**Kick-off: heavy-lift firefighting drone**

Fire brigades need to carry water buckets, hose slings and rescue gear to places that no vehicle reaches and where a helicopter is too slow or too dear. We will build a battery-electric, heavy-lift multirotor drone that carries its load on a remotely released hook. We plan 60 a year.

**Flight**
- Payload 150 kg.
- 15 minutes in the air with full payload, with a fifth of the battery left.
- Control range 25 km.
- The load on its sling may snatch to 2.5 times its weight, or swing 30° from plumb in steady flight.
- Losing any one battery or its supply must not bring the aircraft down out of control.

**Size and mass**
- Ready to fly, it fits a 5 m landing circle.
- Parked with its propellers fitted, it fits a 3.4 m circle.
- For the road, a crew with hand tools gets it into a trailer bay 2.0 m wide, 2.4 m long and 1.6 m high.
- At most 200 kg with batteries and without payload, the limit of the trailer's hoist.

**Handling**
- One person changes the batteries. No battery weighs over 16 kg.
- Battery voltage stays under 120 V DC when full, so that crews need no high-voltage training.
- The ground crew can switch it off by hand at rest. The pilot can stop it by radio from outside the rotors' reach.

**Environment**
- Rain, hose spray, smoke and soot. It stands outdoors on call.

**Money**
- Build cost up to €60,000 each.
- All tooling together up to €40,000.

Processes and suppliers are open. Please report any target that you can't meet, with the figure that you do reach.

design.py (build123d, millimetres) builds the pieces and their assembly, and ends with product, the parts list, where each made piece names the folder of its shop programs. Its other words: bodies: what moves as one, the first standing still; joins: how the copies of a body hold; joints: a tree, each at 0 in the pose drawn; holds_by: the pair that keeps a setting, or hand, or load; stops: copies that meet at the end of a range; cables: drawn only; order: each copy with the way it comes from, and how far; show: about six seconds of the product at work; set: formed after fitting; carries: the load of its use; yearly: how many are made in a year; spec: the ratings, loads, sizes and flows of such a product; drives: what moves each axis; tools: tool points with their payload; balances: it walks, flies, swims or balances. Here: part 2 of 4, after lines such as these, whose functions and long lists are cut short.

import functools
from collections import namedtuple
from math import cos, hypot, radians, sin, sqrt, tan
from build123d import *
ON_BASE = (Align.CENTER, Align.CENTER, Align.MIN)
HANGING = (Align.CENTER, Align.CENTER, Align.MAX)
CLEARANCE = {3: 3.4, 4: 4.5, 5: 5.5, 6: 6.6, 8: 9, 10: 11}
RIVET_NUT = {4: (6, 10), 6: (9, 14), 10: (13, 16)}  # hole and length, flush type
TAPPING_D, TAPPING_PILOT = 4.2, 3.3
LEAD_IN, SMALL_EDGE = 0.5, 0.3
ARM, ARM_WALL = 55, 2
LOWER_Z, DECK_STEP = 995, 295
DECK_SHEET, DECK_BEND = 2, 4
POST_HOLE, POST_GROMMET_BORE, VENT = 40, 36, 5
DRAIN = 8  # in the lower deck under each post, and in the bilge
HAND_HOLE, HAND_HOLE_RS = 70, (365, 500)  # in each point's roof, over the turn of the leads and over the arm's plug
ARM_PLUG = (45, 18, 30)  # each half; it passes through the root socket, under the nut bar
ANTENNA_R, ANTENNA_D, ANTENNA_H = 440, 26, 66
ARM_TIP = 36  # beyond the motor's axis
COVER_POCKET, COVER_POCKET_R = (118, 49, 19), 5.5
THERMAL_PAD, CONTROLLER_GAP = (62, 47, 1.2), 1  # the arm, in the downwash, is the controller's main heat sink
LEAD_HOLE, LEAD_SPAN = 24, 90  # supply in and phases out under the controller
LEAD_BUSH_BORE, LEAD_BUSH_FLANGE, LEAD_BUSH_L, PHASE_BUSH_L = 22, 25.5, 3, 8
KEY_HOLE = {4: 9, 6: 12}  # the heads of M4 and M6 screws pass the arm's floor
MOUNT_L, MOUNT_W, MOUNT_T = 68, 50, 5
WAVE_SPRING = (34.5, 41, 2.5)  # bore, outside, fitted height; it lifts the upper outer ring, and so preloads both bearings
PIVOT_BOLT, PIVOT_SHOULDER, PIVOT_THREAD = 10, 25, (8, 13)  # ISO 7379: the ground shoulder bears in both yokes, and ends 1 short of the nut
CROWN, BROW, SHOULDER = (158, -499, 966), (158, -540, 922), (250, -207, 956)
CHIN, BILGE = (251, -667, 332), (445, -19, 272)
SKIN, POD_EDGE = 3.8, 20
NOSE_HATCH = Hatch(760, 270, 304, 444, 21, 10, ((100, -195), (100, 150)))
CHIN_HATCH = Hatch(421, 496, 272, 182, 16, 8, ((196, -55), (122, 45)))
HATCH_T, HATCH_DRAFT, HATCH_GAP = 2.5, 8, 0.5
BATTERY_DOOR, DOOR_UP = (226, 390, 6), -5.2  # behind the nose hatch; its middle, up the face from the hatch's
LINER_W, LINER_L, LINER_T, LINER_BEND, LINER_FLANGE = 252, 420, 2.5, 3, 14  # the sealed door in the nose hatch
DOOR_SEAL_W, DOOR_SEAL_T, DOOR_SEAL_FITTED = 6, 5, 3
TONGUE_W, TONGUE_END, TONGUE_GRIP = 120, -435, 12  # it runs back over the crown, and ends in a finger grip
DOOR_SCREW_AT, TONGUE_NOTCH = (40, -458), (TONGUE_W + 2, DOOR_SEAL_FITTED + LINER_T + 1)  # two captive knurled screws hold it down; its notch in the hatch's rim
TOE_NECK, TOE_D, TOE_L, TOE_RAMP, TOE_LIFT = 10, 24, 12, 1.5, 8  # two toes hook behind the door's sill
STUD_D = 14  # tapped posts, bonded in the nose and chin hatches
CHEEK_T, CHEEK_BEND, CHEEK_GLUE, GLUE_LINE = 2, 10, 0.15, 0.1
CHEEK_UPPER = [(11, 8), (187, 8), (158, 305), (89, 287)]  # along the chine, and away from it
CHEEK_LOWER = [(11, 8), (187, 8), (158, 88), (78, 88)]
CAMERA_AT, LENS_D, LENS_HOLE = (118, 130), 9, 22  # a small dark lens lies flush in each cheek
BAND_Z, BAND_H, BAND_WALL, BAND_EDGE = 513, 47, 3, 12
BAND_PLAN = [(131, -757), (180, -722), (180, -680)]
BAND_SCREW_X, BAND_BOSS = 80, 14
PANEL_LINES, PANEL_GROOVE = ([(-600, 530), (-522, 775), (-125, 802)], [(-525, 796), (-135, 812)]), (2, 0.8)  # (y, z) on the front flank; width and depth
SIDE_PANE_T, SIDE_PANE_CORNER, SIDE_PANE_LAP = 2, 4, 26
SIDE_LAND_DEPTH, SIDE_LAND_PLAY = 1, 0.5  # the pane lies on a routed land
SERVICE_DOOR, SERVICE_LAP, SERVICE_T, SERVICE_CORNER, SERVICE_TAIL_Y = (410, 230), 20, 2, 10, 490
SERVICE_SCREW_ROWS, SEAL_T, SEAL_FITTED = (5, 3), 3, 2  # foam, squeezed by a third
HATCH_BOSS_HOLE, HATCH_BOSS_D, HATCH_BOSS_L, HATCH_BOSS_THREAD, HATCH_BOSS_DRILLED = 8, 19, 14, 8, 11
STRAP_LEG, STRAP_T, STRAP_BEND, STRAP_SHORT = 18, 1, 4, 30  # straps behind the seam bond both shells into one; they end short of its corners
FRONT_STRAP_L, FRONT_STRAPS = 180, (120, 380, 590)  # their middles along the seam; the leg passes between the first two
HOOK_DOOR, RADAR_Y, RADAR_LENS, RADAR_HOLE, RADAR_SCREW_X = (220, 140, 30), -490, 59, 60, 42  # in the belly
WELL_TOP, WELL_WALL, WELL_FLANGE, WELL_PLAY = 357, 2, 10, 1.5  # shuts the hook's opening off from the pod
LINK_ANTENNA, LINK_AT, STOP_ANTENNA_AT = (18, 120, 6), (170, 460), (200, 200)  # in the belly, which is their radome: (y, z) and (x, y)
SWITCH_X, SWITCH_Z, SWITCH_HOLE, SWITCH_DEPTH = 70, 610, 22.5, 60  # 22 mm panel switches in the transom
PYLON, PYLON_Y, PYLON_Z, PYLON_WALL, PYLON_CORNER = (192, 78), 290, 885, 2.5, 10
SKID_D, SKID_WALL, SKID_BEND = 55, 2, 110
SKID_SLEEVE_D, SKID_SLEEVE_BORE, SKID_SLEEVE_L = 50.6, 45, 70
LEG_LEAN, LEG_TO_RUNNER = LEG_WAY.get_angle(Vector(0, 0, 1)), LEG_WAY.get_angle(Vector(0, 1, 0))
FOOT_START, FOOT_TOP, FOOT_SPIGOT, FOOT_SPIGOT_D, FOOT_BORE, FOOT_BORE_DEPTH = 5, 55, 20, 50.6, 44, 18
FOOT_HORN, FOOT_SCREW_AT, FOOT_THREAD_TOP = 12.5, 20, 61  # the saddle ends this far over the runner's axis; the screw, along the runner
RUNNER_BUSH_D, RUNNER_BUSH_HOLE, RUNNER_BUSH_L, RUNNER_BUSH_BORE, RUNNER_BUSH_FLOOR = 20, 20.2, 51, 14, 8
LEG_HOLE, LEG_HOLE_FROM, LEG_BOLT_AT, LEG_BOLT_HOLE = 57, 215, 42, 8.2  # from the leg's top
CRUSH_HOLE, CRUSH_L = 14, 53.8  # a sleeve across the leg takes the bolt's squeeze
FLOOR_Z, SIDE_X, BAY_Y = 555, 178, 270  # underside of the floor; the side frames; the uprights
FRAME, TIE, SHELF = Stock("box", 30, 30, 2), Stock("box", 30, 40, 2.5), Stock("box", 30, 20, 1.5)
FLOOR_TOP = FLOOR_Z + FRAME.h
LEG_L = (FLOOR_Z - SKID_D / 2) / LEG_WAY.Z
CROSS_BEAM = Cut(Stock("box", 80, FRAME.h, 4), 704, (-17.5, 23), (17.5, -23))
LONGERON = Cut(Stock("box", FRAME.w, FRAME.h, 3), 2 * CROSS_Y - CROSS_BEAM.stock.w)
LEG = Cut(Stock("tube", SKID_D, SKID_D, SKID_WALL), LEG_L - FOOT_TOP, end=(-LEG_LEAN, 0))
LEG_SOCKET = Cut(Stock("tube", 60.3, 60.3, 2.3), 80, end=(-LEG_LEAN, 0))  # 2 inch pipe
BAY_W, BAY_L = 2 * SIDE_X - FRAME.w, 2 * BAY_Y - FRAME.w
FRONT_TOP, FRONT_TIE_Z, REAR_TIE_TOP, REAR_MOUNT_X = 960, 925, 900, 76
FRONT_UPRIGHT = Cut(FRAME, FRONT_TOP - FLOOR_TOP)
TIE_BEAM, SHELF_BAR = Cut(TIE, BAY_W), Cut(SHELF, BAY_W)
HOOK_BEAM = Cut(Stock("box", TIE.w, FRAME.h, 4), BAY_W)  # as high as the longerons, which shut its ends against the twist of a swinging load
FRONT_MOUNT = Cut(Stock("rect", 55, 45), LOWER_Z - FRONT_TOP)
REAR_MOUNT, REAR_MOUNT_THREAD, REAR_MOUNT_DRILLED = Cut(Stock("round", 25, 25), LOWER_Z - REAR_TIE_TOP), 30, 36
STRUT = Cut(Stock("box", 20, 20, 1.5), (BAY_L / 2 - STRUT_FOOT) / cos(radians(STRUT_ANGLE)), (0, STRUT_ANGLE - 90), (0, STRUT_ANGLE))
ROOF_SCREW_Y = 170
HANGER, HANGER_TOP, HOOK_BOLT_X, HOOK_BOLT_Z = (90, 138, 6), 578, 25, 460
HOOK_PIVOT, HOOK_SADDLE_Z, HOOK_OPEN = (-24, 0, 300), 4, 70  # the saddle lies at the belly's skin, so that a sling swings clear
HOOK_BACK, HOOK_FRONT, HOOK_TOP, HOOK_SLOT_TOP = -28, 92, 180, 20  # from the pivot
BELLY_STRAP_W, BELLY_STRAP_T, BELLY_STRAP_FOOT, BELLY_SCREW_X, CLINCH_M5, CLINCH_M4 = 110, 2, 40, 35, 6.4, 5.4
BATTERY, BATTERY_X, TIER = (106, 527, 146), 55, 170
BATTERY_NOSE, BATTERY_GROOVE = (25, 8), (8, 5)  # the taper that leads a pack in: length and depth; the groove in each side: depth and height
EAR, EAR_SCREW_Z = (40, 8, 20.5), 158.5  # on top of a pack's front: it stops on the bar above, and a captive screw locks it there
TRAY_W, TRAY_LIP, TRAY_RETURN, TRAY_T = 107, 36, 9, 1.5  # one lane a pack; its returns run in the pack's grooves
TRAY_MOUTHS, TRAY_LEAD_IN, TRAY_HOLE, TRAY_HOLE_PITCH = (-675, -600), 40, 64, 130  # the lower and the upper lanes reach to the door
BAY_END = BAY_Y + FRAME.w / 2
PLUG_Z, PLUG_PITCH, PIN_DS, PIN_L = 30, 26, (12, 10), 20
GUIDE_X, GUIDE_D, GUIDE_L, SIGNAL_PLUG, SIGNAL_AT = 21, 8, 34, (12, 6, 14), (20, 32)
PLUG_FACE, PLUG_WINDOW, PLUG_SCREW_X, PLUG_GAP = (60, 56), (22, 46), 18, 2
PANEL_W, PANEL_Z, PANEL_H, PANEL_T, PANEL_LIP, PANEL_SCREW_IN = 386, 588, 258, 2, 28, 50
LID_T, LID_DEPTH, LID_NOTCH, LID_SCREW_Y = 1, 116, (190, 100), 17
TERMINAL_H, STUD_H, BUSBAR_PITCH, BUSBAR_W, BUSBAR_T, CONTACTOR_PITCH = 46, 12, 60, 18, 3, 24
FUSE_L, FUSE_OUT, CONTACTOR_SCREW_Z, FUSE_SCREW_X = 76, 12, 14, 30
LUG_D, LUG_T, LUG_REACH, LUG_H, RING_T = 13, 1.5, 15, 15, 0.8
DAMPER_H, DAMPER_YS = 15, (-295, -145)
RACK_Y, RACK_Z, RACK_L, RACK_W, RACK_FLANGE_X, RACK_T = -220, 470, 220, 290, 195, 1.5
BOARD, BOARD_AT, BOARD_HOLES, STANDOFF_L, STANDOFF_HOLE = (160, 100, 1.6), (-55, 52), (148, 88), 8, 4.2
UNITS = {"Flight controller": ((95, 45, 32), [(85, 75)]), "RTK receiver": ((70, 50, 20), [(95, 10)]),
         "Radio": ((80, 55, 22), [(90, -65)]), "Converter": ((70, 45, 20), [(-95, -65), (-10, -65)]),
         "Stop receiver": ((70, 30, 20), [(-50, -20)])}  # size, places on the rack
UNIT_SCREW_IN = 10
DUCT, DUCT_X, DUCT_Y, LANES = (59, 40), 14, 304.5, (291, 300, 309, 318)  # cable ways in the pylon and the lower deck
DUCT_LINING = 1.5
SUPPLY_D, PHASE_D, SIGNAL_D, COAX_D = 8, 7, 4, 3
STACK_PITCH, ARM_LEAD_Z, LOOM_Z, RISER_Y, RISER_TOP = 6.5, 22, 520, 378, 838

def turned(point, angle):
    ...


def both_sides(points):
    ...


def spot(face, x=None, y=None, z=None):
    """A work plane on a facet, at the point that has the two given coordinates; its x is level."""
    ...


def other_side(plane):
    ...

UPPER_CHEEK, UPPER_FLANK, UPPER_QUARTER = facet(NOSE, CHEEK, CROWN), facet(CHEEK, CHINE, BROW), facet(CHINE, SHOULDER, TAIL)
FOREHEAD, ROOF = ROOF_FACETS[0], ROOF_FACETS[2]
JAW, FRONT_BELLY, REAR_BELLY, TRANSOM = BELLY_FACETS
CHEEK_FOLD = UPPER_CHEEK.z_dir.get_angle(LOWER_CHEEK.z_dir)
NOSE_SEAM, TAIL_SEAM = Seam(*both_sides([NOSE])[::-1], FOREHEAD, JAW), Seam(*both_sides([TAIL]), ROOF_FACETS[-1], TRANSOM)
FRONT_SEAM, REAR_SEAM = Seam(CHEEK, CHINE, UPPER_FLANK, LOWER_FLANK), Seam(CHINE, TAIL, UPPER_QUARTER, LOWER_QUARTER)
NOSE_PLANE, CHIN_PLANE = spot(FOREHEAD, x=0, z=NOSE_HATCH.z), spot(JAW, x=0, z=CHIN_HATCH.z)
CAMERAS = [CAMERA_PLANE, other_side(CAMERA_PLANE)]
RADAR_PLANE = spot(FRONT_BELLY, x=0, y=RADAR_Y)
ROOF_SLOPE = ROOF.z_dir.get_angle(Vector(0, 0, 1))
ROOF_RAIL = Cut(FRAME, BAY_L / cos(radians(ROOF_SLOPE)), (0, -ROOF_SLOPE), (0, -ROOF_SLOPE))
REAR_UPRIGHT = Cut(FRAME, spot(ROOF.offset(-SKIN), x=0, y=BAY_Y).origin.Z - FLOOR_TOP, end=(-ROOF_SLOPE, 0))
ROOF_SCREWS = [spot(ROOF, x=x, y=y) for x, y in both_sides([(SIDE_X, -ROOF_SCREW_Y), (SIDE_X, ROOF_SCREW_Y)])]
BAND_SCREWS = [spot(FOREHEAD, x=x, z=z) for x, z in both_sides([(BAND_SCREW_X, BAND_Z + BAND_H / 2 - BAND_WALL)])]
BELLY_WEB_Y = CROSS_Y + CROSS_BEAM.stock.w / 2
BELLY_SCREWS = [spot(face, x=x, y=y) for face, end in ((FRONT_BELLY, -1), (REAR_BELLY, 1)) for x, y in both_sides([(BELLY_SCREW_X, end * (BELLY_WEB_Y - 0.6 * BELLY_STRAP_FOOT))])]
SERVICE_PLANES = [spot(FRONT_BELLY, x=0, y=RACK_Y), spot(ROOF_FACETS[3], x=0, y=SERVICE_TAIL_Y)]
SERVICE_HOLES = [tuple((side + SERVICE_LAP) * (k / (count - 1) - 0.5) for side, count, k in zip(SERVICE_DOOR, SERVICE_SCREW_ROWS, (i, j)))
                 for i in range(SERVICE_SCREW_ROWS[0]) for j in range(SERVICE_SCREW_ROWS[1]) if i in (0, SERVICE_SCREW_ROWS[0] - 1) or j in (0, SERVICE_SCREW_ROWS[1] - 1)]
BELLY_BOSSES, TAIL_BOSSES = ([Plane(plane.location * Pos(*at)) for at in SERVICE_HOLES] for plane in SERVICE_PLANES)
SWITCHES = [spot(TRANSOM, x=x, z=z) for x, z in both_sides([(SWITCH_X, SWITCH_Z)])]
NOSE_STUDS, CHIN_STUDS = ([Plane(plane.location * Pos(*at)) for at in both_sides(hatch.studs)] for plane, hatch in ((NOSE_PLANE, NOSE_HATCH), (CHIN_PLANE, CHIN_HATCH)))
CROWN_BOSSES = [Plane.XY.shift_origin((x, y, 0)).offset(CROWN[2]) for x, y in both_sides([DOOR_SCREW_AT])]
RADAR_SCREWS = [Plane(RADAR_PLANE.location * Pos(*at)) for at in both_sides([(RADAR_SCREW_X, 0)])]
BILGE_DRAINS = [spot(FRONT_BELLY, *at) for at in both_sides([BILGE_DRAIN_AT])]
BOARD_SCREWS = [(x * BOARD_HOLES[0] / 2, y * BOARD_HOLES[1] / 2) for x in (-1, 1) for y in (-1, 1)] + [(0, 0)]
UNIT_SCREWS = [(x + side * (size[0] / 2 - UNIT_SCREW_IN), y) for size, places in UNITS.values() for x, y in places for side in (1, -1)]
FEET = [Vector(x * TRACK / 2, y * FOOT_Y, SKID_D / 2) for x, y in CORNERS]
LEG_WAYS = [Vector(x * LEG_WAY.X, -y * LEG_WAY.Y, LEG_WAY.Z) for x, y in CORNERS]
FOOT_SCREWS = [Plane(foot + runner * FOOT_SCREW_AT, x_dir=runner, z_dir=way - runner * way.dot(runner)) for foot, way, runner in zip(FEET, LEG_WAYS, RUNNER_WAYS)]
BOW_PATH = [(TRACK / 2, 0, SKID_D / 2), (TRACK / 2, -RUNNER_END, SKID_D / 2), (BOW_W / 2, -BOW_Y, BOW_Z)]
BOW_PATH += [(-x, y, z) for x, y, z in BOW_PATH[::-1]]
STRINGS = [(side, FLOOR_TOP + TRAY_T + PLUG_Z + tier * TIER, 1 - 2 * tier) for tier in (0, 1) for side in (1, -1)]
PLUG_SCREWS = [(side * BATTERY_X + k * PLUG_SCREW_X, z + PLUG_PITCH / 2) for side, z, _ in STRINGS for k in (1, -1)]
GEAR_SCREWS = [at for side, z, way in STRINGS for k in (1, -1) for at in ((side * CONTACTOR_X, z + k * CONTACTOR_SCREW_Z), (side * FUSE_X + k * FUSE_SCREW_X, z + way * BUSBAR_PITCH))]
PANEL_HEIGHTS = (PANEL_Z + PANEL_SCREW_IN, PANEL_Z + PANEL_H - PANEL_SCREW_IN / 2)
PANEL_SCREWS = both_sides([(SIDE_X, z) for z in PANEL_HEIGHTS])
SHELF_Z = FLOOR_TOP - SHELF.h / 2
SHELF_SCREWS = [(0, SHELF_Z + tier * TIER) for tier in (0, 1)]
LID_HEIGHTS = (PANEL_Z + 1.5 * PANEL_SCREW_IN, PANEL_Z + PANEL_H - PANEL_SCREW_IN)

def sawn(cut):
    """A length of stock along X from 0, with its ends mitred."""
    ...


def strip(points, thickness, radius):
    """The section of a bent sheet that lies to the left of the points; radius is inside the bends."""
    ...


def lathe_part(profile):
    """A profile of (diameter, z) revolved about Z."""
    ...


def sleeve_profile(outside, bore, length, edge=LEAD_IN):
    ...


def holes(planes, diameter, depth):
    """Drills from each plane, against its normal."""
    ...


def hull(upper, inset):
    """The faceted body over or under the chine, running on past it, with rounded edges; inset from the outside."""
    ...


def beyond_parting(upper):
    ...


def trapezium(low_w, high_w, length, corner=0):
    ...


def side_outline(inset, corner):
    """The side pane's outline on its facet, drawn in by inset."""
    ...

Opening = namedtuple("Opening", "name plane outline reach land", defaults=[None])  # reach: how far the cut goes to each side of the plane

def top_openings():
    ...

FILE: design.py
@functools.cache
def belly_openings():
    return [Opening("Hook", Plane((0, 0, BILGE[2] + 18), x_dir=(1, 0, 0), z_dir=(0, 0, -1)), RectangleRounded(*HOOK_DOOR), 20),
            Opening("Service door", SERVICE_PLANES[0], RectangleRounded(*SERVICE_DOOR, SERVICE_CORNER), SKIN + 1)]


Drilled = namedtuple("Drilled", "planes d depth", defaults=[SKIN + 1])
LEG_ENTRIES = [Plane(foot + way * (LEG_L - LEG_HOLE_FROM), z_dir=-way) for foot, way in zip(FEET, LEG_WAYS)]
TOP_HOLES = [Drilled(ROOF_SCREWS + BAND_SCREWS, CLEARANCE[4]), Drilled(TAIL_BOSSES + CROWN_BOSSES, HATCH_BOSS_HOLE), Drilled(CAMERAS, LENS_HOLE)]
BELLY_HOLES = [Drilled(BELLY_SCREWS, CLEARANCE[5]), Drilled(RADAR_SCREWS + CHIN_STUDS, CLEARANCE[4]), Drilled(SWITCHES, SWITCH_HOLE), Drilled(BILGE_DRAINS, DRAIN),
               Drilled(BELLY_BOSSES, HATCH_BOSS_HOLE), Drilled([RADAR_PLANE], RADAR_HOLE), Drilled(LEG_ENTRIES, LEG_HOLE, LEG_HOLE_FROM - LEG_SOCKET.length)]


def pod_shell(upper, openings, drilled):
    with BuildPart() as shell:
        add(hull(upper, 0))
        add(hull(upper, SKIN), mode=Mode.SUBTRACT)
        add(beyond_parting(upper), mode=Mode.INTERSECT)
        for opening in openings:
            extrude(opening.plane * opening.outline, amount=opening.reach, both=True, mode=Mode.SUBTRACT)
            if opening.land:
                extrude(opening.plane * opening.land, amount=SIDE_LAND_DEPTH, both=True, mode=Mode.SUBTRACT)
        for row in drilled:
            add(holes(*row), mode=Mode.SUBTRACT)
    return shell.part


def panel_lines():
    """For each flank, its plane and the corners of each panel line on it."""
    right = spot(UPPER_FLANK, None, *PANEL_LINES[0][0])
    lines = [[right.to_local_coords(spot(UPPER_FLANK, None, y, z).origin) for y, z in line] for line in PANEL_LINES]
    return [(plane, [[Vector(side * p.X, p.Y) for p in line] for line in lines]) for side, plane in ((1, right), (-1, other_side(right)))]


def make_top_shell():
    trimmed = pod_shell(True, top_openings(), TOP_HOLES)
    with BuildPart() as shell:
        add(trimmed)
        for plane, lines in panel_lines():
            with BuildSketch(plane):
                for corners in lines:
                    for start, end in zip(corners, corners[1:]):
                        SlotCenterPoint((start + end) / 2, end, PANEL_GROOVE[0])
            extrude(amount=PANEL_GROOVE[1], both=True, mode=Mode.SUBTRACT)
    return shell.part


def make_belly_shell():
    return pod_shell(False, belly_openings(), BELLY_HOLES)


def hatch_body(hatch, inset):
    """A raised panel on z = 0 with rounded edges, running on below its rim; inset from the outside."""
    skirt, draft = 12, radians(HATCH_DRAFT)
    outline = trapezium(hatch.low_w, hatch.high_w, hatch.length)
    with BuildPart() as body:
        with BuildSketch(Plane.XY.offset(-skirt)):
            add(outline)
            offset(amount=skirt * tan(draft) - hatch.edge / cos(draft), kind=Kind.INTERSECTION)
        extrude(amount=skirt + hatch.depth - hatch.edge, taper=HATCH_DRAFT)
        offset(amount=hatch.edge - inset, kind=Kind.ARC)
    return body.part


def raised_hatch(hatch):
    with BuildPart() as panel:
        add(hatch_body(hatch, 0))
        add(hatch_body(hatch, HATCH_T), mode=Mode.SUBTRACT)
        split(bisect_by=Plane.XY.offset(HATCH_GAP))
    return panel.part


def make_nose_hatch():
    """Its top rim is notched for the liner's tongue."""
    panel = raised_hatch(NOSE_HATCH)
    with BuildPart() as hatch:
        add(panel)
        with Locations((0, NOSE_HATCH.length / 2)):
            Box(TONGUE_NOTCH[0], 4 * HATCH_T, TONGUE_NOTCH[1], align=ON_BASE, mode=Mode.SUBTRACT)
    return hatch.part


def make_chin_hatch():
    """A fairing over the closed chin, screwed on from inside; it stays on in service."""
    return raised_hatch(CHIN_HATCH)


def hatch_stud(hatch, face):
    """Tapped M4 from the face that is screwed down; its other end is bonded in the hatch. z = 0 is the shell's outside."""
    with BuildPart() as stud:
        add(lathe_part([(0, face), (STUD_D - 2 * SMALL_EDGE, face), (STUD_D, face + SMALL_EDGE), (STUD_D, hatch.depth - HATCH_T), (0, hatch.depth - HATCH_T)]))
        with Locations((0, 0, face)):
            Cylinder(4 / 2, HATCH_BOSS_THREAD, align=ON_BASE, mode=Mode.SUBTRACT)
            Cylinder(3.3 / 2, HATCH_BOSS_DRILLED, align=ON_BASE, mode=Mode.SUBTRACT)
    return stud.part


def make_nose_stud():
    return hatch_stud(NOSE_HATCH, DOOR_SEAL_FITTED + LINER_T)


def make_chin_stud():
    return hatch_stud(CHIN_HATCH, 0)


def make_door_liner():
    """Shuts the battery door, and its flanges keep it flat on the seal; x, y and z are the nose hatch's."""
    level = CROWN[2] + SEAL_FITTED
    crown = [spot(FOREHEAD.offset(DOOR_SEAL_FITTED), x=0, z=level).origin, Vector(0, TONGUE_END, level), Vector(0, TONGUE_END, level + TONGUE_GRIP)]
    path = [(0, DOOR_SEAL_FITTED), *(tuple(NOSE_PLANE.to_local_coords(point))[1:] for point in crown)]
    side = [(LINER_W / 2, DOOR_SEAL_FITTED), (LINER_W / 2, DOOR_SEAL_FITTED + LINER_FLANGE)]
    with BuildPart() as liner:
        extrude(Plane.YZ * strip(path, LINER_T, LINER_BEND), amount=TONGUE_W / 2, both=True)
        extrude(Plane.XZ * strip([(-x, z) for x, z in side[::-1]] + side, LINER_T, LINER_BEND), amount=LINER_L / 2, both=True)
        with Locations(*both_sides(NOSE_HATCH.studs)):
            Hole(CLEARANCE[4] / 2)
        add(holes([Plane(NOSE_PLANE.location.inverse() * boss.location).offset(SEAL_FITTED + LINER_T) for boss in CROWN_BOSSES], CLEARANCE[4], 2 * LINER_T), mode=Mode.SUBTRACT)
    return liner.part


def make_door_seal():
    width, length, corner = BATTERY_DOOR
    with BuildPart() as seal:
        with BuildSketch():
            RectangleRounded(width + 2 + 2 * DOOR_SEAL_W, length + 2 + 2 * DOOR_SEAL_W, corner + 1 + DOOR_SEAL_W)
            RectangleRounded(width + 2, length + 2, corner + 1, mode=Mode.SUBTRACT)
        extrude(amount=DOOR_SEAL_T)
    return seal.part


def toe_profile():
    """From the liner inward: the neck lies on the sill, and the ramp behind it draws the seal tight. z = 0 is the shell's outside."""
    end = DOOR_SEAL_FITTED - TOE_L
    return [(TOE_NECK - 2 * SMALL_EDGE, DOOR_SEAL_FITTED), (TOE_NECK, DOOR_SEAL_FITTED - SMALL_EDGE), (TOE_NECK, -SKIN), (TOE_D, -SKIN - TOE_RAMP), (TOE_D, end)]


def make_hatch_toe():
    profile = toe_profile()
    return lathe_part([(CLEARANCE[4], DOOR_SEAL_FITTED), *profile, (CLEARANCE[4], profile[-1][1])])


def chine_fold(angle, thickness, radius, leg):
    """The section of a sheet folded over the chine (the X axis): one leg on z = 0, the other down behind it."""
    return Plane.YZ * strip([(-leg * cos(radians(angle)), -leg * sin(radians(angle))), (0, 0), (leg, 0)], thickness, radius)


@functools.cache
def make_right_cheek():
    start, end = (x for x, _ in CHEEK_UPPER[:2])
    leg = max(y for _, y in CHEEK_UPPER) + 10
    with BuildPart() as cheek:
        extrude(Pos(start, 0, 0) * chine_fold(CHEEK_FOLD, CHEEK_T, CHEEK_BEND, leg), amount=end - start, dir=(1, 0, 0))
        for plane, outline in ((Plane.XY, CHEEK_UPPER), (Plane.XY.rotated((CHEEK_FOLD + 180, 0, 0)), CHEEK_LOWER)):
            with BuildSketch(plane):
                with Locations((0, outline[0][1])):
                    Rectangle(2 * end, leg, align=Align.MIN)
                Polygon(*outline, align=None, mode=Mode.SUBTRACT)
            extrude(amount=CHEEK_T + 1, both=True, mode=Mode.SUBTRACT)
        with Locations((*CAMERA_AT, CHEEK_T)):
            Hole(LENS_D / 2 + 0.5, CHEEK_T)
    return cheek.part


def make_left_cheek():
    return mirror(make_right_cheek(), Plane.YZ)


def seam_fold(seam):
    return seam.upper.z_dir.get_angle(seam.lower.z_dir)


def seam_length(seam):
    return (Vector(seam.end) - Vector(seam.start)).length


def seam_strap(seam, length=None):
    with BuildPart() as strap:
        extrude(chine_fold(seam_fold(seam), STRAP_T, STRAP_BEND, STRAP_LEG), amount=(length or seam_length(seam) - 2 * STRAP_SHORT) / 2, both=True)
    return strap.part


def make_nose_seam_strap():
    return seam_strap(NOSE_SEAM)


def make_tail_seam_strap():
    return seam_strap(TAIL_SEAM)


def make_front_seam_strap():
    return seam_strap(FRONT_SEAM, FRONT_STRAP_L)


def make_rear_seam_strap():
    return seam_strap(REAR_SEAM)


def make_nose_band():
    front_x, front_y = BAND_PLAN[0]
    with BuildPart() as behind:
        with Locations((0, front_y, BAND_Z)):
            Box(600, 300, 200)
        for face in (FOREHEAD, UPPER_CHEEK.offset(CHEEK_T + 3 * CHEEK_GLUE), other_side(UPPER_CHEEK).offset(CHEEK_T + 3 * CHEEK_GLUE)):
            split(bisect_by=face, keep=Keep.BOTTOM)
    with BuildPart() as band:
        with BuildSketch(Plane.XY.offset(BAND_Z)):
            Polygon(*BAND_PLAN, *((-x, y) for x, y in BAND_PLAN[::-1]), align=None)
            fillet(vertices().group_by(Axis.Y)[0], BAND_EDGE)
        extrude(amount=BAND_H)
        with BuildSketch(Plane.XZ.offset(-front_y - BAND_WALL)):
            with Locations((0, BAND_Z + BAND_H / 2)):
                Rectangle(2 * (front_x - BAND_WALL), BAND_H - 2 * BAND_WALL)
                with GridLocations(2 * BAND_SCREW_X, 0, 2, 1):
                    Rectangle(BAND_BOSS, BAND_H, mode=Mode.SUBTRACT)
        extrude(amount=-BAND_H, mode=Mode.SUBTRACT)
        add(behind.part, mode=Mode.SUBTRACT)
        add(holes([plane.reverse() for plane in BAND_SCREWS], TAPPING_PILOT, 15), mode=Mode.SUBTRACT)
    return band.part


def make_side_pane():
    """A tinted window on the batteries, bonded to the shell."""
    outline = side_outline(0, SIDE_PANE_CORNER)
    with BuildPart() as pane:
        extrude(outline, amount=SIDE_PANE_T, dir=(0, 0, 1))
    return pane.part


def service_sheet(thickness, hole, open_middle):
    with BuildPart() as sheet:
        with BuildSketch():
            RectangleRounded(*(side + 2 * SERVICE_LAP for side in SERVICE_DOOR), SERVICE_CORNER)
            if open_middle:
                RectangleRounded(*SERVICE_DOOR, SERVICE_CORNER, mode=Mode.SUBTRACT)
            with Locations(*SERVICE_HOLES):
                Circle(hole / 2, mode=Mode.SUBTRACT)
        extrude(amount=thickness)
    return sheet.part


def make_service_hatch():
    return service_sheet(SERVICE_T, CLEARANCE[4], open_middle=False)


def make_hatch_seal():
    return service_sheet(SEAL_T, HATCH_BOSS_HOLE, open_middle=True)


def hatch_boss_profile():
    """From the face that the hatch is screwed on; z = 0 is the shell's outside, and the shoulder is bonded behind the shell."""
    neck = HATCH_BOSS_HOLE - 0.15
    return [(neck - 2 * SMALL_EDGE, SEAL_FITTED), (neck, SEAL_FITTED - SMALL_EDGE), (neck, -SKIN - GLUE_LINE), (HATCH_BOSS_D, -SKIN - GLUE_LINE), (HATCH_BOSS_D, SEAL_FITTED - HATCH_BOSS_L)]


def make_hatch_boss():
    """Tapped M4 blind, so that no water follows the screw; it stops the seal's squeeze."""
    profile = hatch_boss_profile()
    with BuildPart() as boss:
        add(lathe_part([(0, SEAL_FITTED), *profile, (0, profile[-1][1])]))
        with Locations((0, 0, SEAL_FITTED)):
            Hole(4 / 2, HATCH_BOSS_THREAD)
            Hole(3.3 / 2, HATCH_BOSS_DRILLED)
    return boss.part


def make_pylon():
    """Fairs the rear mounts and the cables between roof and deck; it stands on the rear tie beam."""
    with BuildPart() as pylon:
        with BuildSketch(Plane.XY.offset(PYLON_Z)):
            with Locations((0, PYLON_Y)):
                RectangleRounded(*PYLON, PYLON_CORNER)
            offset(amount=-PYLON_WALL, mode=Mode.SUBTRACT)
        extrude(amount=LOWER_Z - PYLON_Z)
        with Locations((0, BAY_END + 0.5, REAR_TIE_TOP)):
            Box(2 * PYLON[0], PYLON[1], 50, align=(Align.CENTER, Align.MAX, Align.MAX), mode=Mode.SUBTRACT)
    return pylon.part


def make_hook_well():
    """Bonded in the belly round the hook's opening; the hook's body comes through its roof."""
    width, length, corner = HOOK_DOOR
    inside, above_flange = hull(False, SKIN), hull(False, SKIN + WELL_WALL)
    with BuildPart() as well:
        with BuildSketch(Plane.XY.offset(BILGE[2])):
            RectangleRounded(width + 2 * WELL_FLANGE, length + 2 * WELL_FLANGE, corner + WELL_FLANGE)
        extrude(amount=WELL_TOP - BILGE[2])
        add(above_flange, mode=Mode.SUBTRACT)
        with BuildSketch(Plane.XY.offset(BILGE[2])):
            RectangleRounded(width + 2 * WELL_WALL, length + 2 * WELL_WALL, corner + WELL_WALL)
        extrude(amount=WELL_TOP - BILGE[2])
        with BuildSketch(Plane.XY.offset(BILGE[2])):
            RectangleRounded(*HOOK_DOOR)
        extrude(amount=WELL_TOP - WELL_WALL - BILGE[2], mode=Mode.SUBTRACT)
        with BuildSketch(Plane.XY.offset(WELL_TOP)):
            with Locations((HOOK_PIVOT[0] + (HOOK_BACK + HOOK_FRONT) / 2, 0)):
                RectangleRounded(HOOK_FRONT - HOOK_BACK + 2 * WELL_PLAY, TIE.w + 2 * WELL_PLAY, WELL_PLAY)
        extrude(amount=-WELL_WALL, mode=Mode.SUBTRACT)
        add(inside, mode=Mode.INTERSECT)
    return well.part

# ---------------------------------------------------------------- Skid and legs
def make_skid_bow():
    with BuildPart() as bow:
        with BuildLine() as path:
            FilletPolyline(*BOW_PATH, radius=SKID_BEND)
        with BuildSketch(Plane(BOW_PATH[0], z_dir=(0, -1, 0))):
            Circle(SKID_D / 2)
            Circle(SKID_D / 2 - SKID_WALL, mode=Mode.SUBTRACT)
        sweep(path=path.wire())
        add(holes([plane.offset(SKID_D / 2) for plane in FOOT_SCREWS[:2]], RUNNER_BUSH_HOLE, SKID_D + 1), mode=Mode.SUBTRACT)
    return bow.part


def make_skid_sleeve():
    return lathe_part(sleeve_profile(SKID_SLEEVE_D, SKID_SLEEVE_BORE, SKID_SLEEVE_L))


def runner_bush_profile():
    outside = sleeve_profile(RUNNER_BUSH_D, CLEARANCE[8], RUNNER_BUSH_L)
    floor = RUNNER_BUSH_L - RUNNER_BUSH_FLOOR
    return [(RUNNER_BUSH_BORE, 0), *outside[1:], (CLEARANCE[8], floor), (RUNNER_BUSH_BORE, floor)]


def make_runner_bush():
    return lathe_part(runner_bush_profile())


def cross_drilled(cut, diameter):
    with BuildPart() as tube:
        add(sawn(cut))
        with Locations((cut.length - LEG_BOLT_AT, 0)):
            Hole(diameter / 2)
    return tube.part


def make_leg():
    return cross_drilled(LEG, CRUSH_HOLE)


def make_leg_socket():
    return cross_drilled(LEG_SOCKET, LEG_BOLT_HOLE)


def make_crush_sleeve():
    return lathe_part(sleeve_profile(CRUSH_HOLE - 0.1, CLEARANCE[8], CRUSH_L, SMALL_EDGE))


def foot_profiles():
    top = FOOT_TOP + FOOT_SPIGOT
    outside = [(FOOT_SPIGOT_D - 2, top), (FOOT_SPIGOT_D, top - 1), (FOOT_SPIGOT_D, FOOT_TOP), (SKID_D, FOOT_TOP), (SKID_D, FOOT_START)]
    return outside, [(FOOT_BORE, top), (FOOT_BORE, top - FOOT_BORE_DEPTH)]


def saddle_plane():
    """In the foot: x along the runner's axis, z up the screw."""
    a = radians(LEG_TO_RUNNER)
    return Plane((0, 0, 0), x_dir=(sin(a), 0, cos(a)), z_dir=(-cos(a), 0, sin(a)))


def make_leg_foot():
    """Z runs up the leg from the runner's axis. The saddle is tapped M8."""
    (outside, bore), saddle = foot_profiles(), saddle_plane()
    with BuildPart() as foot:
        add(lathe_part([*outside, (0, FOOT_START), (0, bore[1][1]), *bore[::-1]]))
        split(bisect_by=saddle.offset(FOOT_HORN))
        with Locations(saddle):
            Cylinder(SKID_D / 2, 4 * SKID_D, rotation=(0, 90, 0), mode=Mode.SUBTRACT)
            with Locations((FOOT_SCREW_AT, 0)):
                Cylinder(8 / 2, FOOT_THREAD_TOP, align=ON_BASE, mode=Mode.SUBTRACT)
    return foot.part


# ---------------------------------------------------------------- Pod frame
def drilled_tube(cut, places, diameter, side):
    """Holes through one wall, at places along the tube; side is the way that wall looks."""
    half = abs(Vector(side).dot(Vector(0, cut.stock.w, cut.stock.h))) / 2
    with BuildPart() as tube:
        add(sawn(cut))
        add(holes([Plane(Vector(x, 0, 0) + Vector(side) * half, z_dir=side) for x in places], diameter, half), mode=Mode.SUBTRACT)
    return tube.part


def make_cross_beam():
    return sawn(CROSS_BEAM)


def make_longeron():
    return drilled_tube(LONGERON, [LONGERON.length / 2 + y for y in DAMPER_YS], RIVET_NUT[4][0], (0, 0, -1))


def make_front_upright():
    return sawn(FRONT_UPRIGHT)


def make_rear_upright():
    return drilled_tube(REAR_UPRIGHT, [z - FLOOR_TOP for z in PANEL_HEIGHTS], RIVET_NUT[4][0], (0, 1, 0))


def make_roof_rail():
    middle = ROOF_RAIL.length / 2 - (SKIN + FRAME.h / 2) * tan(radians(ROOF_SLOPE))
    return drilled_tube(ROOF_RAIL, [middle + end * ROOF_SCREW_Y / cos(radians(ROOF_SLOPE)) for end in (-1, 1)], RIVET_NUT[4][0], (0, 0, 1))


def make_tie_beam():
    return sawn(TIE_BEAM)


def make_hook_beam():
    return sawn(HOOK_BEAM)


def make_front_tie_beam():
    """The upper packs stop on it, and are screwed to it."""
    below = FRONT_TIE_Z - (FLOOR_TOP + TRAY_T + TIER + EAR_SCREW_Z)
    drills = [Plane((BAY_W / 2 + side * BATTERY_X, -TIE.w / 2, -below), z_dir=(0, -1, 0)) for side in (1, -1)]
    with BuildPart() as beam:
        add(sawn(TIE_BEAM))
        add(holes(drills, RIVET_NUT[6][0], TIE.w / 2), mode=Mode.SUBTRACT)
    return beam.part


def make_shelf_bar():
    """A screw's head passes the front wall, and clamps the rear wall on the power panel."""
    drilled = drilled_tube(SHELF_BAR, [BAY_W / 2], CLEARANCE[4], (0, 1, 0))
    with BuildPart() as bar:
        add(drilled)
        add(holes([Plane((BAY_W / 2, -SHELF.w / 2, 0), z_dir=(0, -1, 0))], KEY_HOLE[4], SHELF.w / 2), mode=Mode.SUBTRACT)
    return bar.part


def make_clamp_bar():
    """The lower packs stop on it, and are screwed to it."""
    return drilled_tube(SHELF_BAR, [BAY_W / 2 + side * BATTERY_X for side in (1, -1)], RIVET_NUT[6][0], (0, -1, 0))


def make_strut():
    return sawn(STRUT)


def make_front_mount():
    """Tapped M10 for the cage."""
    with BuildPart() as mount:
        add(sawn(FRONT_MOUNT))
        with Locations(Plane.YZ):
            Hole(10 / 2)
    return mount.part


def make_rear_mount():
    """Tapped M10 for the cage."""
    with BuildPart() as mount:
        add(sawn(REAR_MOUNT))
        with Locations(Plane.YZ.offset(REAR_MOUNT.length)):
            Hole(10 / 2, REAR_MOUNT_THREAD)
            Hole(8.5 / 2, REAR_MOUNT_DRILLED)
    return mount.part


def make_hook_hanger():
    with BuildPart() as hanger:
        with BuildSketch():
            with Locations((0, HANGER_TOP - HOOK_BOLT_Z - HANGER[1] / 2)):
                RectangleRounded(*HANGER[:2], 10)
            with GridLocations(2 * HOOK_BOLT_X, 0, 2, 1):
                Circle(10.5 / 2, mode=Mode.SUBTRACT)
        extrude(amount=HANGER[2])
    return hanger.part


def belly_strap(face, end):
    """Hangs on a cross beam's outer face; its foot lies on the belly and has two clinch nuts."""
    inside, web = face.offset(-SKIN), end * (BELLY_WEB_Y + BELLY_STRAP_T)
    path = [(web, FLOOR_TOP - 5), *((y, spot(inside, x=0, y=y).origin.Z) for y in (web, web - end * BELLY_STRAP_FOOT))]
    with BuildPart() as strap:
        extrude(Plane.YZ * strip(path[::-end], BELLY_STRAP_T, BELLY_STRAP_T), amount=BELLY_STRAP_W / 2, both=True)
        with BuildSketch(Plane.XZ.offset(-web)):
            with Locations((0, (FLOOR_Z + path[1][1]) / 2)):
                RectangleRounded(BELLY_STRAP_W - 50, FLOOR_Z - path[1][1] - 60, 15)
        extrude(amount=2 * BELLY_STRAP_T, both=True, mode=Mode.SUBTRACT)
        add(holes(BELLY_SCREWS, CLINCH_M5, SKIN + 2 * BELLY_STRAP_T), mode=Mode.SUBTRACT)
    return strap.part


def make_front_belly_strap():
    return belly_strap(FRONT_BELLY, -1)


def make_rear_belly_strap():
    return belly_strap(REAR_BELLY, 1)


# ---------------------------------------------------------------- Batteries, power box and avionics
def battery_lane(mouth):
    """A channel from the door to the power panel. Its walls rise on a slope at the mouth."""
    half, end = TRAY_W / 2 + TRAY_T, BAY_END - 3
    side = [(half, 0), (half, TRAY_LIP), (half - TRAY_RETURN, TRAY_LIP)]
    with BuildPart() as lane:
        extrude(Plane.XZ.offset(-end) * strip([(-x, z) for x, z in side[::-1]] + side, TRAY_T, TRAY_T), amount=end - mouth, dir=(0, -1, 0))
        with BuildSketch(Plane.YZ):
            Polygon((mouth, TRAY_LIP / 3), (mouth + TRAY_LEAD_IN, TRAY_LIP - 4 * TRAY_T), (mouth + TRAY_LEAD_IN, TRAY_LIP), (mouth, TRAY_LIP), align=None)
        extrude(amount=half, both=True, mode=Mode.SUBTRACT)
        with Locations(*((0, y) for y in range(3 * TRAY_HOLE_PITCH // 2, mouth + TRAY_HOLE, -TRAY_HOLE_PITCH))):
            Hole(TRAY_HOLE / 2)
    return lane.part


def make_battery_tray():
    return battery_lane(TRAY_MOUTHS[0])


def make_upper_tray():
    return battery_lane(TRAY_MOUTHS[1])


def make_power_panel():
    """Stands on y = 0, with its lips to the rear; a tab at its foot reaches the lower shelf bar."""
    half = PANEL_W / 2 + PANEL_T
    with BuildPart() as panel:
        extrude(Pos(0, 0, PANEL_Z) * strip([(-half, PANEL_LIP), (-half, 0), (half, 0), (half, PANEL_LIP)], PANEL_T, PANEL_T), amount=PANEL_H, dir=(0, 0, 1))
        with BuildSketch(Plane.XZ):
            with Locations((0, PANEL_Z)):
                RectangleRounded(2 * BATTERY_X, 2 * (PANEL_Z - SHELF_Z) + SHELF.h, 5)
        extrude(amount=-PANEL_T)
        with BuildSketch(Plane.XZ):
            with Locations(*((side * BATTERY_X, z + PLUG_PITCH / 2) for side, z, _ in STRINGS)):
                RectangleRounded(*PLUG_WINDOW, 2)
            with Locations(*PLUG_SCREWS, *GEAR_SCREWS, *PANEL_SCREWS):
                Circle(CLEARANCE[4] / 2)
            with Locations(*SHELF_SCREWS):
                Circle(CLINCH_M4 / 2)
        extrude(amount=-PANEL_T, mode=Mode.SUBTRACT)
        with Locations(Plane.YZ), Locations(*((LID_SCREW_Y, z) for z in LID_HEIGHTS)):
            Hole(CLINCH_M4 / 2)
    return panel.part


def make_power_lid():
    half, top = PANEL_W / 2 + PANEL_T + LID_T, PANEL_Z + PANEL_H
    with BuildPart() as lid:
        extrude(Pos(0, 0, PANEL_Z) * strip([(half, 4), (half, LID_DEPTH), (-half, LID_DEPTH), (-half, 4)], LID_T, LID_T), amount=PANEL_H, dir=(0, 0, 1))
        extrude(Plane.YZ * strip([(LID_DEPTH, top - 10), (LID_DEPTH, top + 4 * LID_T), (0, top + 4 * LID_T)], LID_T, LID_T), amount=half - 4, both=True)
        with BuildSketch(Plane.XY.offset(top)):
            RectangleRounded(LID_NOTCH[0], 2 * LID_NOTCH[1], 10)
        extrude(amount=10, mode=Mode.SUBTRACT)
        with Locations(Plane.YZ), Locations(*((LID_SCREW_Y, z) for z in LID_HEIGHTS)):
            Hole(CLEARANCE[4] / 2)
    return lid.part


def make_busbar():
    with BuildPart() as busbar:
        with BuildSketch():
            SlotCenterToCenter(BUSBAR_PITCH, BUSBAR_W)
            with GridLocations(BUSBAR_PITCH, 0, 2, 1):
                Circle(CLEARANCE[6] / 2, mode=Mode.SUBTRACT)
        extrude(amount=BUSBAR_T)
    return busbar.part


def make_avionics_rack():
    flange = FLOOR_Z - DAMPER_H - RACK_T - RACK_Z
    half = [(RACK_W / 2, 0), (RACK_W / 2, flange), (RACK_FLANGE_X, flange)]
    with BuildPart() as rack:
        extrude(Plane.XZ * strip([(-x, z) for x, z in half[::-1]] + half, RACK_T, RACK_T), amount=RACK_L / 2, both=True)
        with Locations(*both_sides([(SIDE_X, y - RACK_Y) for y in DAMPER_YS]), *UNIT_SCREWS):
            Hole(CLEARANCE[4] / 2)
        with Locations(BOARD_AT), Locations(*BOARD_SCREWS):
            Hole(STANDOFF_HOLE / 2)
    return rack.part


def make_hub_board():
    with BuildPart() as board:
        with BuildSketch():
            Rectangle(*BOARD[:2])
            with Locations(*BOARD_SCREWS):
                Circle(3.2 / 2, mode=Mode.SUBTRACT)
        extrude(amount=BOARD[2])
    return board.part


# ---------------------------------------------------------------- Bought units; their outsides are typical of their kind
def make_battery():
    """From its front face at y = 0. Its contacts are sockets, sunk in the rear; the grooves let it into a lane one way up only."""
    (w, length, h), (nose, taper), (deep, high) = BATTERY, BATTERY_NOSE, BATTERY_GROOVE
    groove = TRAY_LIP - 2 * TRAY_T - 1
    with BuildPart() as battery:
        for y, less in ((0, 0), (length - nose, 0), (length, 2 * taper)):
            with BuildSketch(Plane.XZ.offset(-y)):
                with Locations((0, h / 2)):
                    RectangleRounded(w - less, h - less, 8)
        loft(ruled=True)
        with BuildSketch(*(Plane.YZ.offset(x) for x in (w / 2 - deep, -w / 2))):
            Polygon((0, groove), (length - 2 * nose, groove), (length, groove - taper), (length, groove + high + taper), (length - 2 * nose, groove + high), (0, groove + high), align=None)
        extrude(amount=deep, dir=(1, 0, 0), mode=Mode.SUBTRACT)
        with BuildSketch(Plane.XY.offset(h / 2)):
            RectangleRounded(w - 10, 70, 10)
            RectangleRounded(w - 26, 54, 4, mode=Mode.SUBTRACT)
        extrude(amount=9, both=True)
        with BuildSketch(Plane.XZ):
            with Locations((0, h)):
                RectangleRounded(EAR[0], 2 * EAR[2], 5)
            with Locations((0, EAR_SCREW_Z)):
                Circle(CLEARANCE[6] / 2, mode=Mode.SUBTRACT)
        extrude(amount=-EAR[1])
        with Locations(Plane((0, length, PLUG_Z), x_dir=(1, 0, 0), z_dir=(0, 1, 0))):
            for at, d in zip(PLUG_STUDS, PIN_DS):
                with Locations(at):
                    Hole(d / 2, PIN_L + 2)
            with Locations(*GUIDE_PINS):
                CounterSinkHole(GUIDE_D / 2 + 0.1, GUIDE_D / 2 + 1, GUIDE_L + 2, 90)
            with Locations((SIGNAL_AT[0], -SIGNAL_AT[1])):
                Box(*(side + 0.4 for side in SIGNAL_PLUG), align=HANGING, mode=Mode.SUBTRACT)
    return battery.part


def with_terminals(unit, places, screws):
    """Adds M6 studs at the busbars' level, and M4 holes in the base."""
    with BuildPart() as gear:
        add(unit)
        with Locations((0, 0, TERMINAL_H)), Locations(*places):
            Cylinder(6 / 2, STUD_H, align=ON_BASE)
        with Locations(*screws):
            Cylinder(4 / 2, 10, align=ON_BASE, mode=Mode.SUBTRACT)
    return gear.part


PLUG_STUDS, CONTACTOR_STUDS = [(0, 0), (0, -PLUG_PITCH)], both_sides([(CONTACTOR_PITCH / 2, 0)])  # plus, then minus; y runs down the panel
GUIDE_PINS = both_sides([(GUIDE_X, -PLUG_PITCH / 2)])
FUSE_STUDS = [(FUSE_L / 2, 0), (-FUSE_L / 2, FUSE_OUT), (-FUSE_L / 2, -FUSE_OUT)]
PLUG_TAPS, CONTACTOR_TAPS, FUSE_TAPS = both_sides([(PLUG_SCREW_X, -PLUG_PITCH / 2)]), [(0, k * CONTACTOR_SCREW_Z) for k in (1, -1)], both_sides([(FUSE_SCREW_X, 0)])


def make_battery_socket():
    """The origin is the plus pole, on the panel's rear face. The pins float in the case, and the two guide pins find the pack first."""
    depth = 2 * BAY_END + EAR[1] - BATTERY[1] - PLUG_GAP
    guide = lathe_part([(0, 0), (GUIDE_D, 0), (GUIDE_D, 8 - GUIDE_L), (GUIDE_D / 3, -GUIDE_L), (0, -GUIDE_L)])
    pins = [lathe_part([(0, 0), (d, 0), (d, 2 - PIN_L), (d - 3, -PIN_L), (0, -PIN_L)]) for d in PIN_DS]
    with BuildPart() as socket:
        with Locations((0, -PLUG_PITCH / 2, -PANEL_T)):
            Box(PLUG_WINDOW[0] - 2, PLUG_WINDOW[1] - 2, PANEL_T + TERMINAL_H, align=ON_BASE)
            Box(*PLUG_FACE, depth, align=HANGING)
        with Locations((0, 0, -PANEL_T)), Locations(*PLUG_TAPS):
            Cylinder(4 / 2, 10, align=HANGING, mode=Mode.SUBTRACT)
        with Locations((0, 0, -PANEL_T - depth)):
            for at, pin in (*zip(PLUG_STUDS, pins), *((at, guide) for at in GUIDE_PINS)):
                with Locations(at):
                    add(pin)
            with Locations((SIGNAL_AT[0], -SIGNAL_AT[1])):
                Box(*SIGNAL_PLUG, align=HANGING)
        with Locations((0, 0, TERMINAL_H)), Locations(*PLUG_STUDS):
            Cylinder(6 / 2, STUD_H, align=ON_BASE)
    return socket.part


def make_contactor():
    return with_terminals(lathe_part([(0, 0), (50, 0), (50, 6), (46, 6), (46, TERMINAL_H), (0, TERMINAL_H)]), CONTACTOR_STUDS, CONTACTOR_TAPS)


def make_fuse_block():
    with BuildPart() as block:
        Box(FUSE_L + 22, 44, TERMINAL_H, align=ON_BASE)
        fillet(edges().filter_by(Axis.Z), 5)
        with Locations((0, 0, TERMINAL_H)), GridLocations(0, 2 * FUSE_OUT, 1, 2):
            Box(30, 16, 8, align=ON_BASE)
    return with_terminals(block.part, FUSE_STUDS, FUSE_TAPS)


def tongue(thickness):
    """The ring of a lug for an M6 stud, and its tail along y."""
    with BuildPart() as ring:
        with BuildSketch():
            with Locations((0, LUG_REACH / 2)):
                SlotCenterToCenter(LUG_REACH, LUG_D, rotation=90)
            Circle(6.4 / 2, mode=Mode.SUBTRACT)
        extrude(amount=thickness)
    return ring.part


def cable_lug(barrels):
    ring = tongue(barrels * LUG_T)
    with BuildPart() as lug:
        with PolarLocations(0, barrels):
            add(ring)
        with PolarLocations(LUG_REACH, barrels, start_angle=90):
            Cylinder(SUPPLY_D / 2 + 1, LUG_H, align=ON_BASE)
    return lug.part


def make_tap_fuse():
    with BuildPart() as fuse:
        add(tongue(RING_T))
        with Locations((0, LUG_REACH + 1)):
            Box(LUG_D + 1, LUG_D, LUG_H, align=ON_BASE)
    return fuse.part


def make_precharge_resistor():
    """A PTC resistor in series with a relay. It bridges a contactor for two seconds, so that this never closes on empty capacitors."""
    ring = tongue(RING_T)
    with BuildPart() as resistor:
        with Locations(*CONTACTOR_STUDS):
            add(ring)
        with Locations((0, LUG_REACH + 3)):
            Box(2 * CONTACTOR_PITCH, LUG_D, LUG_D, align=ON_BASE)
    return resistor.part


def rack_unit(name):
    """A case with a keyed header on top."""
    size = UNITS[name][0]
    with BuildPart() as unit:
        Box(*size[:2], size[2] - 5, align=ON_BASE)
        fillet(edges().filter_by(Axis.Z), 4)
        chamfer(edges().group_by(Axis.Z)[-1], 1.5)
        Box(size[0] - 16, 9, size[2], align=ON_BASE)
        Box(4, 6, size[2], align=(Align.CENTER, Align.MIN, Align.MIN))
        with GridLocations(size[0] - 2 * UNIT_SCREW_IN, 0, 2, 1):
            Cylinder(4 / 2, 8, align=ON_BASE, mode=Mode.SUBTRACT)
    return unit.part


def make_speed_controller():
    """A potted module on a metal base; z = 0 is the arm's top."""
    with BuildPart() as controller:
        with BuildSketch(Plane.XY.offset(CONTROLLER_GAP)):
            RectangleRounded(COVER_POCKET[0] - 2, COVER_POCKET[1] - 2, COVER_POCKET_R)
        extrude(amount=COVER_POCKET[2] - CONTROLLER_GAP)
    return controller.part


def make_thermal_pad():
    with BuildPart() as pad:
        Box(*THERMAL_PAD, align=ON_BASE)
    return pad.part


def plug_nose():
    """The section of the arm plug's nose; its one cut corner keys it."""
    _, w, h = ARM_PLUG
    with BuildSketch(Plane.YZ) as nose:
        Rectangle(w - 4, h - 4)
        chamfer(vertices().group_by(Axis.Y)[-1].sort_by(Axis.X)[-1], 4)
    return nose.sketch


def make_deck_socket():
    """x = 0 is the mating face and z = 0 the signal lead, with plus above it; the foot stands on the deck's floor."""
    length, w, h = ARM_PLUG
    nose = plug_nose()
    with BuildPart() as socket:
        with Locations((0, 0, h / 2)):
            Box(length, w, h / 2 + ARM_LEAD_Z - DECK_SHEET, align=(Align.MAX, Align.CENTER, Align.MAX))
        extrude(nose, amount=length / 3, dir=(-1, 0, 0), mode=Mode.SUBTRACT)
    return socket.part


def make_arm_plug():
    nose = plug_nose()
    with BuildPart() as plug:
        Box(*ARM_PLUG, align=(Align.MIN, Align.CENTER, Align.CENTER))
        extrude(nose, amount=ARM_PLUG[0] / 3, dir=(-1, 0, 0))
    return plug.part


def make_hook_body():
    """Holds the latch, its two release solenoids and the jaw's return spring; the origin is the jaw's pivot."""
    bolt = Vector(0, HOOK_BOLT_Z) - (HOOK_PIVOT[0], HOOK_PIVOT[2])
    with BuildPart() as body:
        with BuildSketch(Plane.XZ):
            Polygon((HOOK_BACK, -16), (16, -16), (16, 48), (68, 48), (68, 11), (HOOK_FRONT, 11), (HOOK_FRONT, HOOK_TOP), (HOOK_BACK, HOOK_TOP), align=None)
            fillet(vertices(), 6)
            with Locations(bolt), GridLocations(2 * HOOK_BOLT_X, 0, 2, 1):
                Circle(10.5 / 2, mode=Mode.SUBTRACT)
        extrude(amount=TIE.w / 2, both=True)
        Box(60, 14.4, 2 * HOOK_SLOT_TOP, mode=Mode.SUBTRACT)
        Cylinder(5, TIE.w, rotation=(90, 0, 0))
    return body.part


def make_hook_jaw():
    """Unlatched, it falls open under the load until its heel meets the body."""
    heel = [turned(corner, HOOK_OPEN) for corner in ((0, 0), (-6, HOOK_SLOT_TOP), (-16, HOOK_SLOT_TOP), (-12, 0))]
    with BuildPart() as jaw:
        with BuildSketch(Plane.XZ):
            Circle(14)
            Polygon((0, -14), (50, -16), (HOOK_FRONT, -2), (HOOK_FRONT, 11), (68, 11), (30, HOOK_SADDLE_Z), (18, HOOK_SADDLE_Z), (0, 14), align=None)
            Polygon(*heel, align=None)
            Circle(5.05, mode=Mode.SUBTRACT)
        extrude(amount=7, both=True)
    return jaw.part


def make_radar():
    """z = 0 is the belly's inside; the lens looks out along z."""
    with BuildPart() as radar:
        Box(2 * RADAR_SCREW_X + 16, 76, 24, align=HANGING)
        fillet(edges().filter_by(Axis.Z), 8)
        Cylinder(RADAR_LENS / 2, SKIN, align=ON_BASE)
        with GridLocations(2 * RADAR_SCREW_X, 0, 2, 1):
            Cylinder(4 / 2, 10, align=HANGING, mode=Mode.SUBTRACT)
    return radar.part


def make_camera():
    with BuildPart() as camera:
        Box(32, 32, 26, align=HANGING)
        Cylinder(LENS_D / 2, SKIN + CHEEK_T, align=ON_BASE)
    return camera.part


def make_antenna():
    return lathe_part([(0, -10), (10, -10), (10, 0), (ANTENNA_D, 0), (ANTENNA_D, ANTENNA_H - 2), (ANTENNA_D - 4, ANTENNA_H), (0, ANTENNA_H)])


def make_link_antenna():
    with BuildPart() as antenna:
        Box(*LINK_ANTENNA, align=HANGING)
        fillet(edges().filter_by(Axis.Z), 3)
    return antenna.part


def make_stop_button():
    return lathe_part([(0, -SWITCH_DEPTH), (22, -SWITCH_DEPTH), (22, 0), (30, 0), (30, 8), (18, 8), (18, 16), (40, 16), (40, 22), (30, 27), (0, 28)])


def make_key_switch():
    with BuildPart() as switch:
        add(lathe_part([(0, -SWITCH_DEPTH), (22, -SWITCH_DEPTH), (22, 0), (30, 0), (30, 6), (24, 12), (0, 12)]))
        Box(2.5, 20, 34, align=ON_BASE)
    return switch.part


def make_arm_cap():
    """A plug for 55 mm square tube; x = 0 is the arm's end."""
    inside = ARM - 2 * ARM_WALL
    with BuildPart() as cap:
        with BuildSketch(Plane.YZ):
            Rectangle(ARM, ARM)
        extrude(amount=3)
        chamfer(edges().group_by(Axis.X)[-1], 1)
        with BuildSketch(Plane.YZ):
            Rectangle(inside, inside)
        extrude(amount=MOUNT_L / 2 + 0.2 - ARM_TIP)
        with BuildSketch(Plane.YZ):
            with Locations((0, -inside / 2)):
                Rectangle(inside, inside - MOUNT_T - 8, align=(Align.CENTER, Align.MIN))
            offset(amount=-2, mode=Mode.SUBTRACT)
        extrude(amount=-10)
    return cap.part


def grommet_rim(hole):
    """The outside of a round grommet in a deck plate; z = 0 is the face that its flange lies on."""
    lip = DUCT_LINING
    return [(hole + 4, lip), (hole + 4, 0), (hole, 0), (hole, -DECK_SHEET), (hole + lip, -DECK_SHEET), (hole - 1, -DECK_SHEET - lip)]


def make_post_grommet():
    rim = grommet_rim(POST_HOLE)
    return lathe_part([(POST_GROMMET_BORE, rim[0][1]), *rim, (POST_GROMMET_BORE, rim[-1][1])])


def make_blanking_grommet():
    rim = grommet_rim(HAND_HOLE)
    return lathe_part([(0, rim[0][1]), *rim, (HAND_HOLE - 6, rim[-1][1]), (HAND_HOLE - 6, 0), (0, 0)])


def make_duct_grommet():
    """Rubber edging round the duct; z = 0 is the deck's underside."""
    with BuildPart() as grommet:
        for z, height, grown in ((-DUCT_LINING, DUCT_LINING, DUCT_LINING), (0, DECK_SHEET, 0), (DECK_SHEET, DUCT_LINING, DUCT_LINING / 2)):
            with BuildSketch(Plane.XY.offset(z)):
                RectangleRounded(*(side + 2 * grown for side in DUCT), DECK_BEND + grown)
            extrude(amount=height)
        with BuildSketch():
            RectangleRounded(*(side - 2 * DUCT_LINING for side in DUCT), DECK_BEND - DUCT_LINING)
        extrude(amount=2 * DECK_SHEET, both=True, mode=Mode.SUBTRACT)
    return grommet.part


def make_damper():
    return lathe_part([(0, 8), (4, 8), (4, 0), (15, 0), (12, -DAMPER_H / 2), (15, -DAMPER_H), (4, -DAMPER_H), (4, 8 - DAMPER_H), (0, 8 - DAMPER_H)])


# ---------------------------------------------------------------- Standard parts
CAP_HEAD = {3: (5.5, 2.5), 4: (7, 3), 6: (10, 5), 8: (13, 6), 10: (16, 8)}  # ISO 4762: head and key
BUTTON_HEAD = {3: (5.7, 1.65, 2), 4: (7.6, 2.2, 2.5), 5: (9.5, 2.75, 3), 8: (14, 4.4, 5)}  # ISO 7380: head, height and key
WASHERS = {4: (4.3, 9, 0.8), 5: (5.3, 10, 1)}  # ISO 7089: bore, outside and thickness
NUTS = {6: (10, 5.2), 8: (13, 6.8), 10: (16, 8.4), 22: (27, 5)}  # across flats, height


def keyed_screw(d, length, head, key):
    height = head[-1][1]
    with BuildPart() as screw:
        add(lathe_part([(0, -length), (0.8 * d, -length), (d, 0.1 * d - length), (d, 0), *head, (0, height)]))
        with BuildSketch(Plane.XY.offset(height)):
            RegularPolygon(key / 2, 6, major_radius=False)
        extrude(amount=-0.55 * height, mode=Mode.SUBTRACT)
    return screw.part


@functools.cache
def cap_screw(d, length):
    across, key = CAP_HEAD[d]
    return keyed_screw(d, length, [(across, 0), (across, 0.9 * d), (0.9 * across, d)], key)


@functools.cache
def button_screw(d, length):
    across, height, key = BUTTON_HEAD[d]
    return keyed_screw(d, length, [(across, 0), (across, 0.15 * height), (0.8 * across, 0.6 * height), (0.45 * across, height)], key)


def tapping_screw(length):
    return lathe_part([(0, -length), (0.8, -length), (TAPPING_D, 3.4 - length), (TAPPING_D, 0), (8, 0), (8, 2), (5.2, 3.5), (0, 3.5)])


def make_pivot_bolt():
    (d, length), (across, key) = PIVOT_THREAD, (16, 5)
    with BuildPart() as bolt:
        add(keyed_screw(d, PIVOT_SHOULDER + length, [(across, 0), (across, 6.3), (0.9 * across, 7)], key))
        Cylinder(PIVOT_BOLT / 2, PIVOT_SHOULDER, align=HANGING)
    return bolt.part


def knob_screw(d, length, across, height):
    """A captive screw with a knurled head and a key socket."""
    return keyed_screw(d, length, [(across, 0), (across, height - 1), (across - 2, height)], CAP_HEAD[d][1])


def hex_nut(d, collar=0):
    flats, height = NUTS[d]
    with BuildPart() as nut:
        with BuildSketch():
            RegularPolygon(flats / 2, 6, major_radius=False)
        extrude(amount=height)
        if collar:
            Cylinder(0.45 * flats, height + collar, align=ON_BASE)
        Hole(d / 2)
    return nut.part


def make_shaft_nut():
    """GUK 17 x 1, with a nylon ring; it bears on z = 0, with the inner ring only."""
    with BuildPart() as nut:
        add(lathe_part([(17, 0), (22.5, 0), (22.5, 0.5), (28, 1.5), (28, 5.6), (24, 5.6), (24, 8.7), (17, 8.7)]))
        with PolarLocations(14, 4):
            Box(4, 4, 12, mode=Mode.SUBTRACT)
    return nut.part


def plain_ring(bore, outside, z0, z1):
    return lathe_part([(bore, z0), (outside, z0), (outside, z1), (bore, z1)])


def washer(d):
    bore, outside, thickness = WASHERS[d]
    return plain_ring(bore, outside, 0, thickness)


def inner_ring(bearing):
    bore, _, width, inner = bearing
    return lathe_part([(bore, 0.3), (bore + 0.6, 0), (inner, 0), (inner, width), (bore + 0.6, width), (bore, width - 0.3)])


def outer_ring(bearing):
    """With the balls and seals, which stand back from its faces."""
    bore, outside, width, inner = bearing
    return lathe_part([(inner + 0.1, 0.3), (outside - 5, 0.3), (outside - 5, 0), (outside - 0.6, 0), (outside, 0.3), (outside, width - 0.3),
                       (outside - 0.6, width), (outside - 5, width), (outside - 5, width - 0.3), (inner + 0.1, width - 0.3)])


def make_wave_spring():
    return plain_ring(*WAVE_SPRING[:2], 0, WAVE_SPRING[2])


def rivet_nut(d, wall):
    """As set: its shank has folded to a bead behind the wall."""
    hole, length = RIVET_NUT[d]
    bead = 1.35 * hole
    return lathe_part([(d, 0), (hole, 0), (hole, -wall), (bead, -wall), (bead, -wall - 1.2), (hole, -wall - 1.6), (hole, -length), (d, -length)])


def lead_bush(length):
    """Lines a lead hole; it hangs by its flange on z = 0."""
    return lathe_part([(LEAD_BUSH_BORE, -length), (LEAD_HOLE - 1, -length), (LEAD_HOLE, -ARM_WALL), (LEAD_HOLE, 0), (LEAD_BUSH_FLANGE, 0), (LEAD_BUSH_FLANGE, 0.8), (LEAD_BUSH_BORE, 0.8)])


def clinch_nut(d, shank, body):
    return lathe_part([(d, -0.9), (shank, -0.9), (shank, 0), (body, 0), (body, 2), (d, 2)])
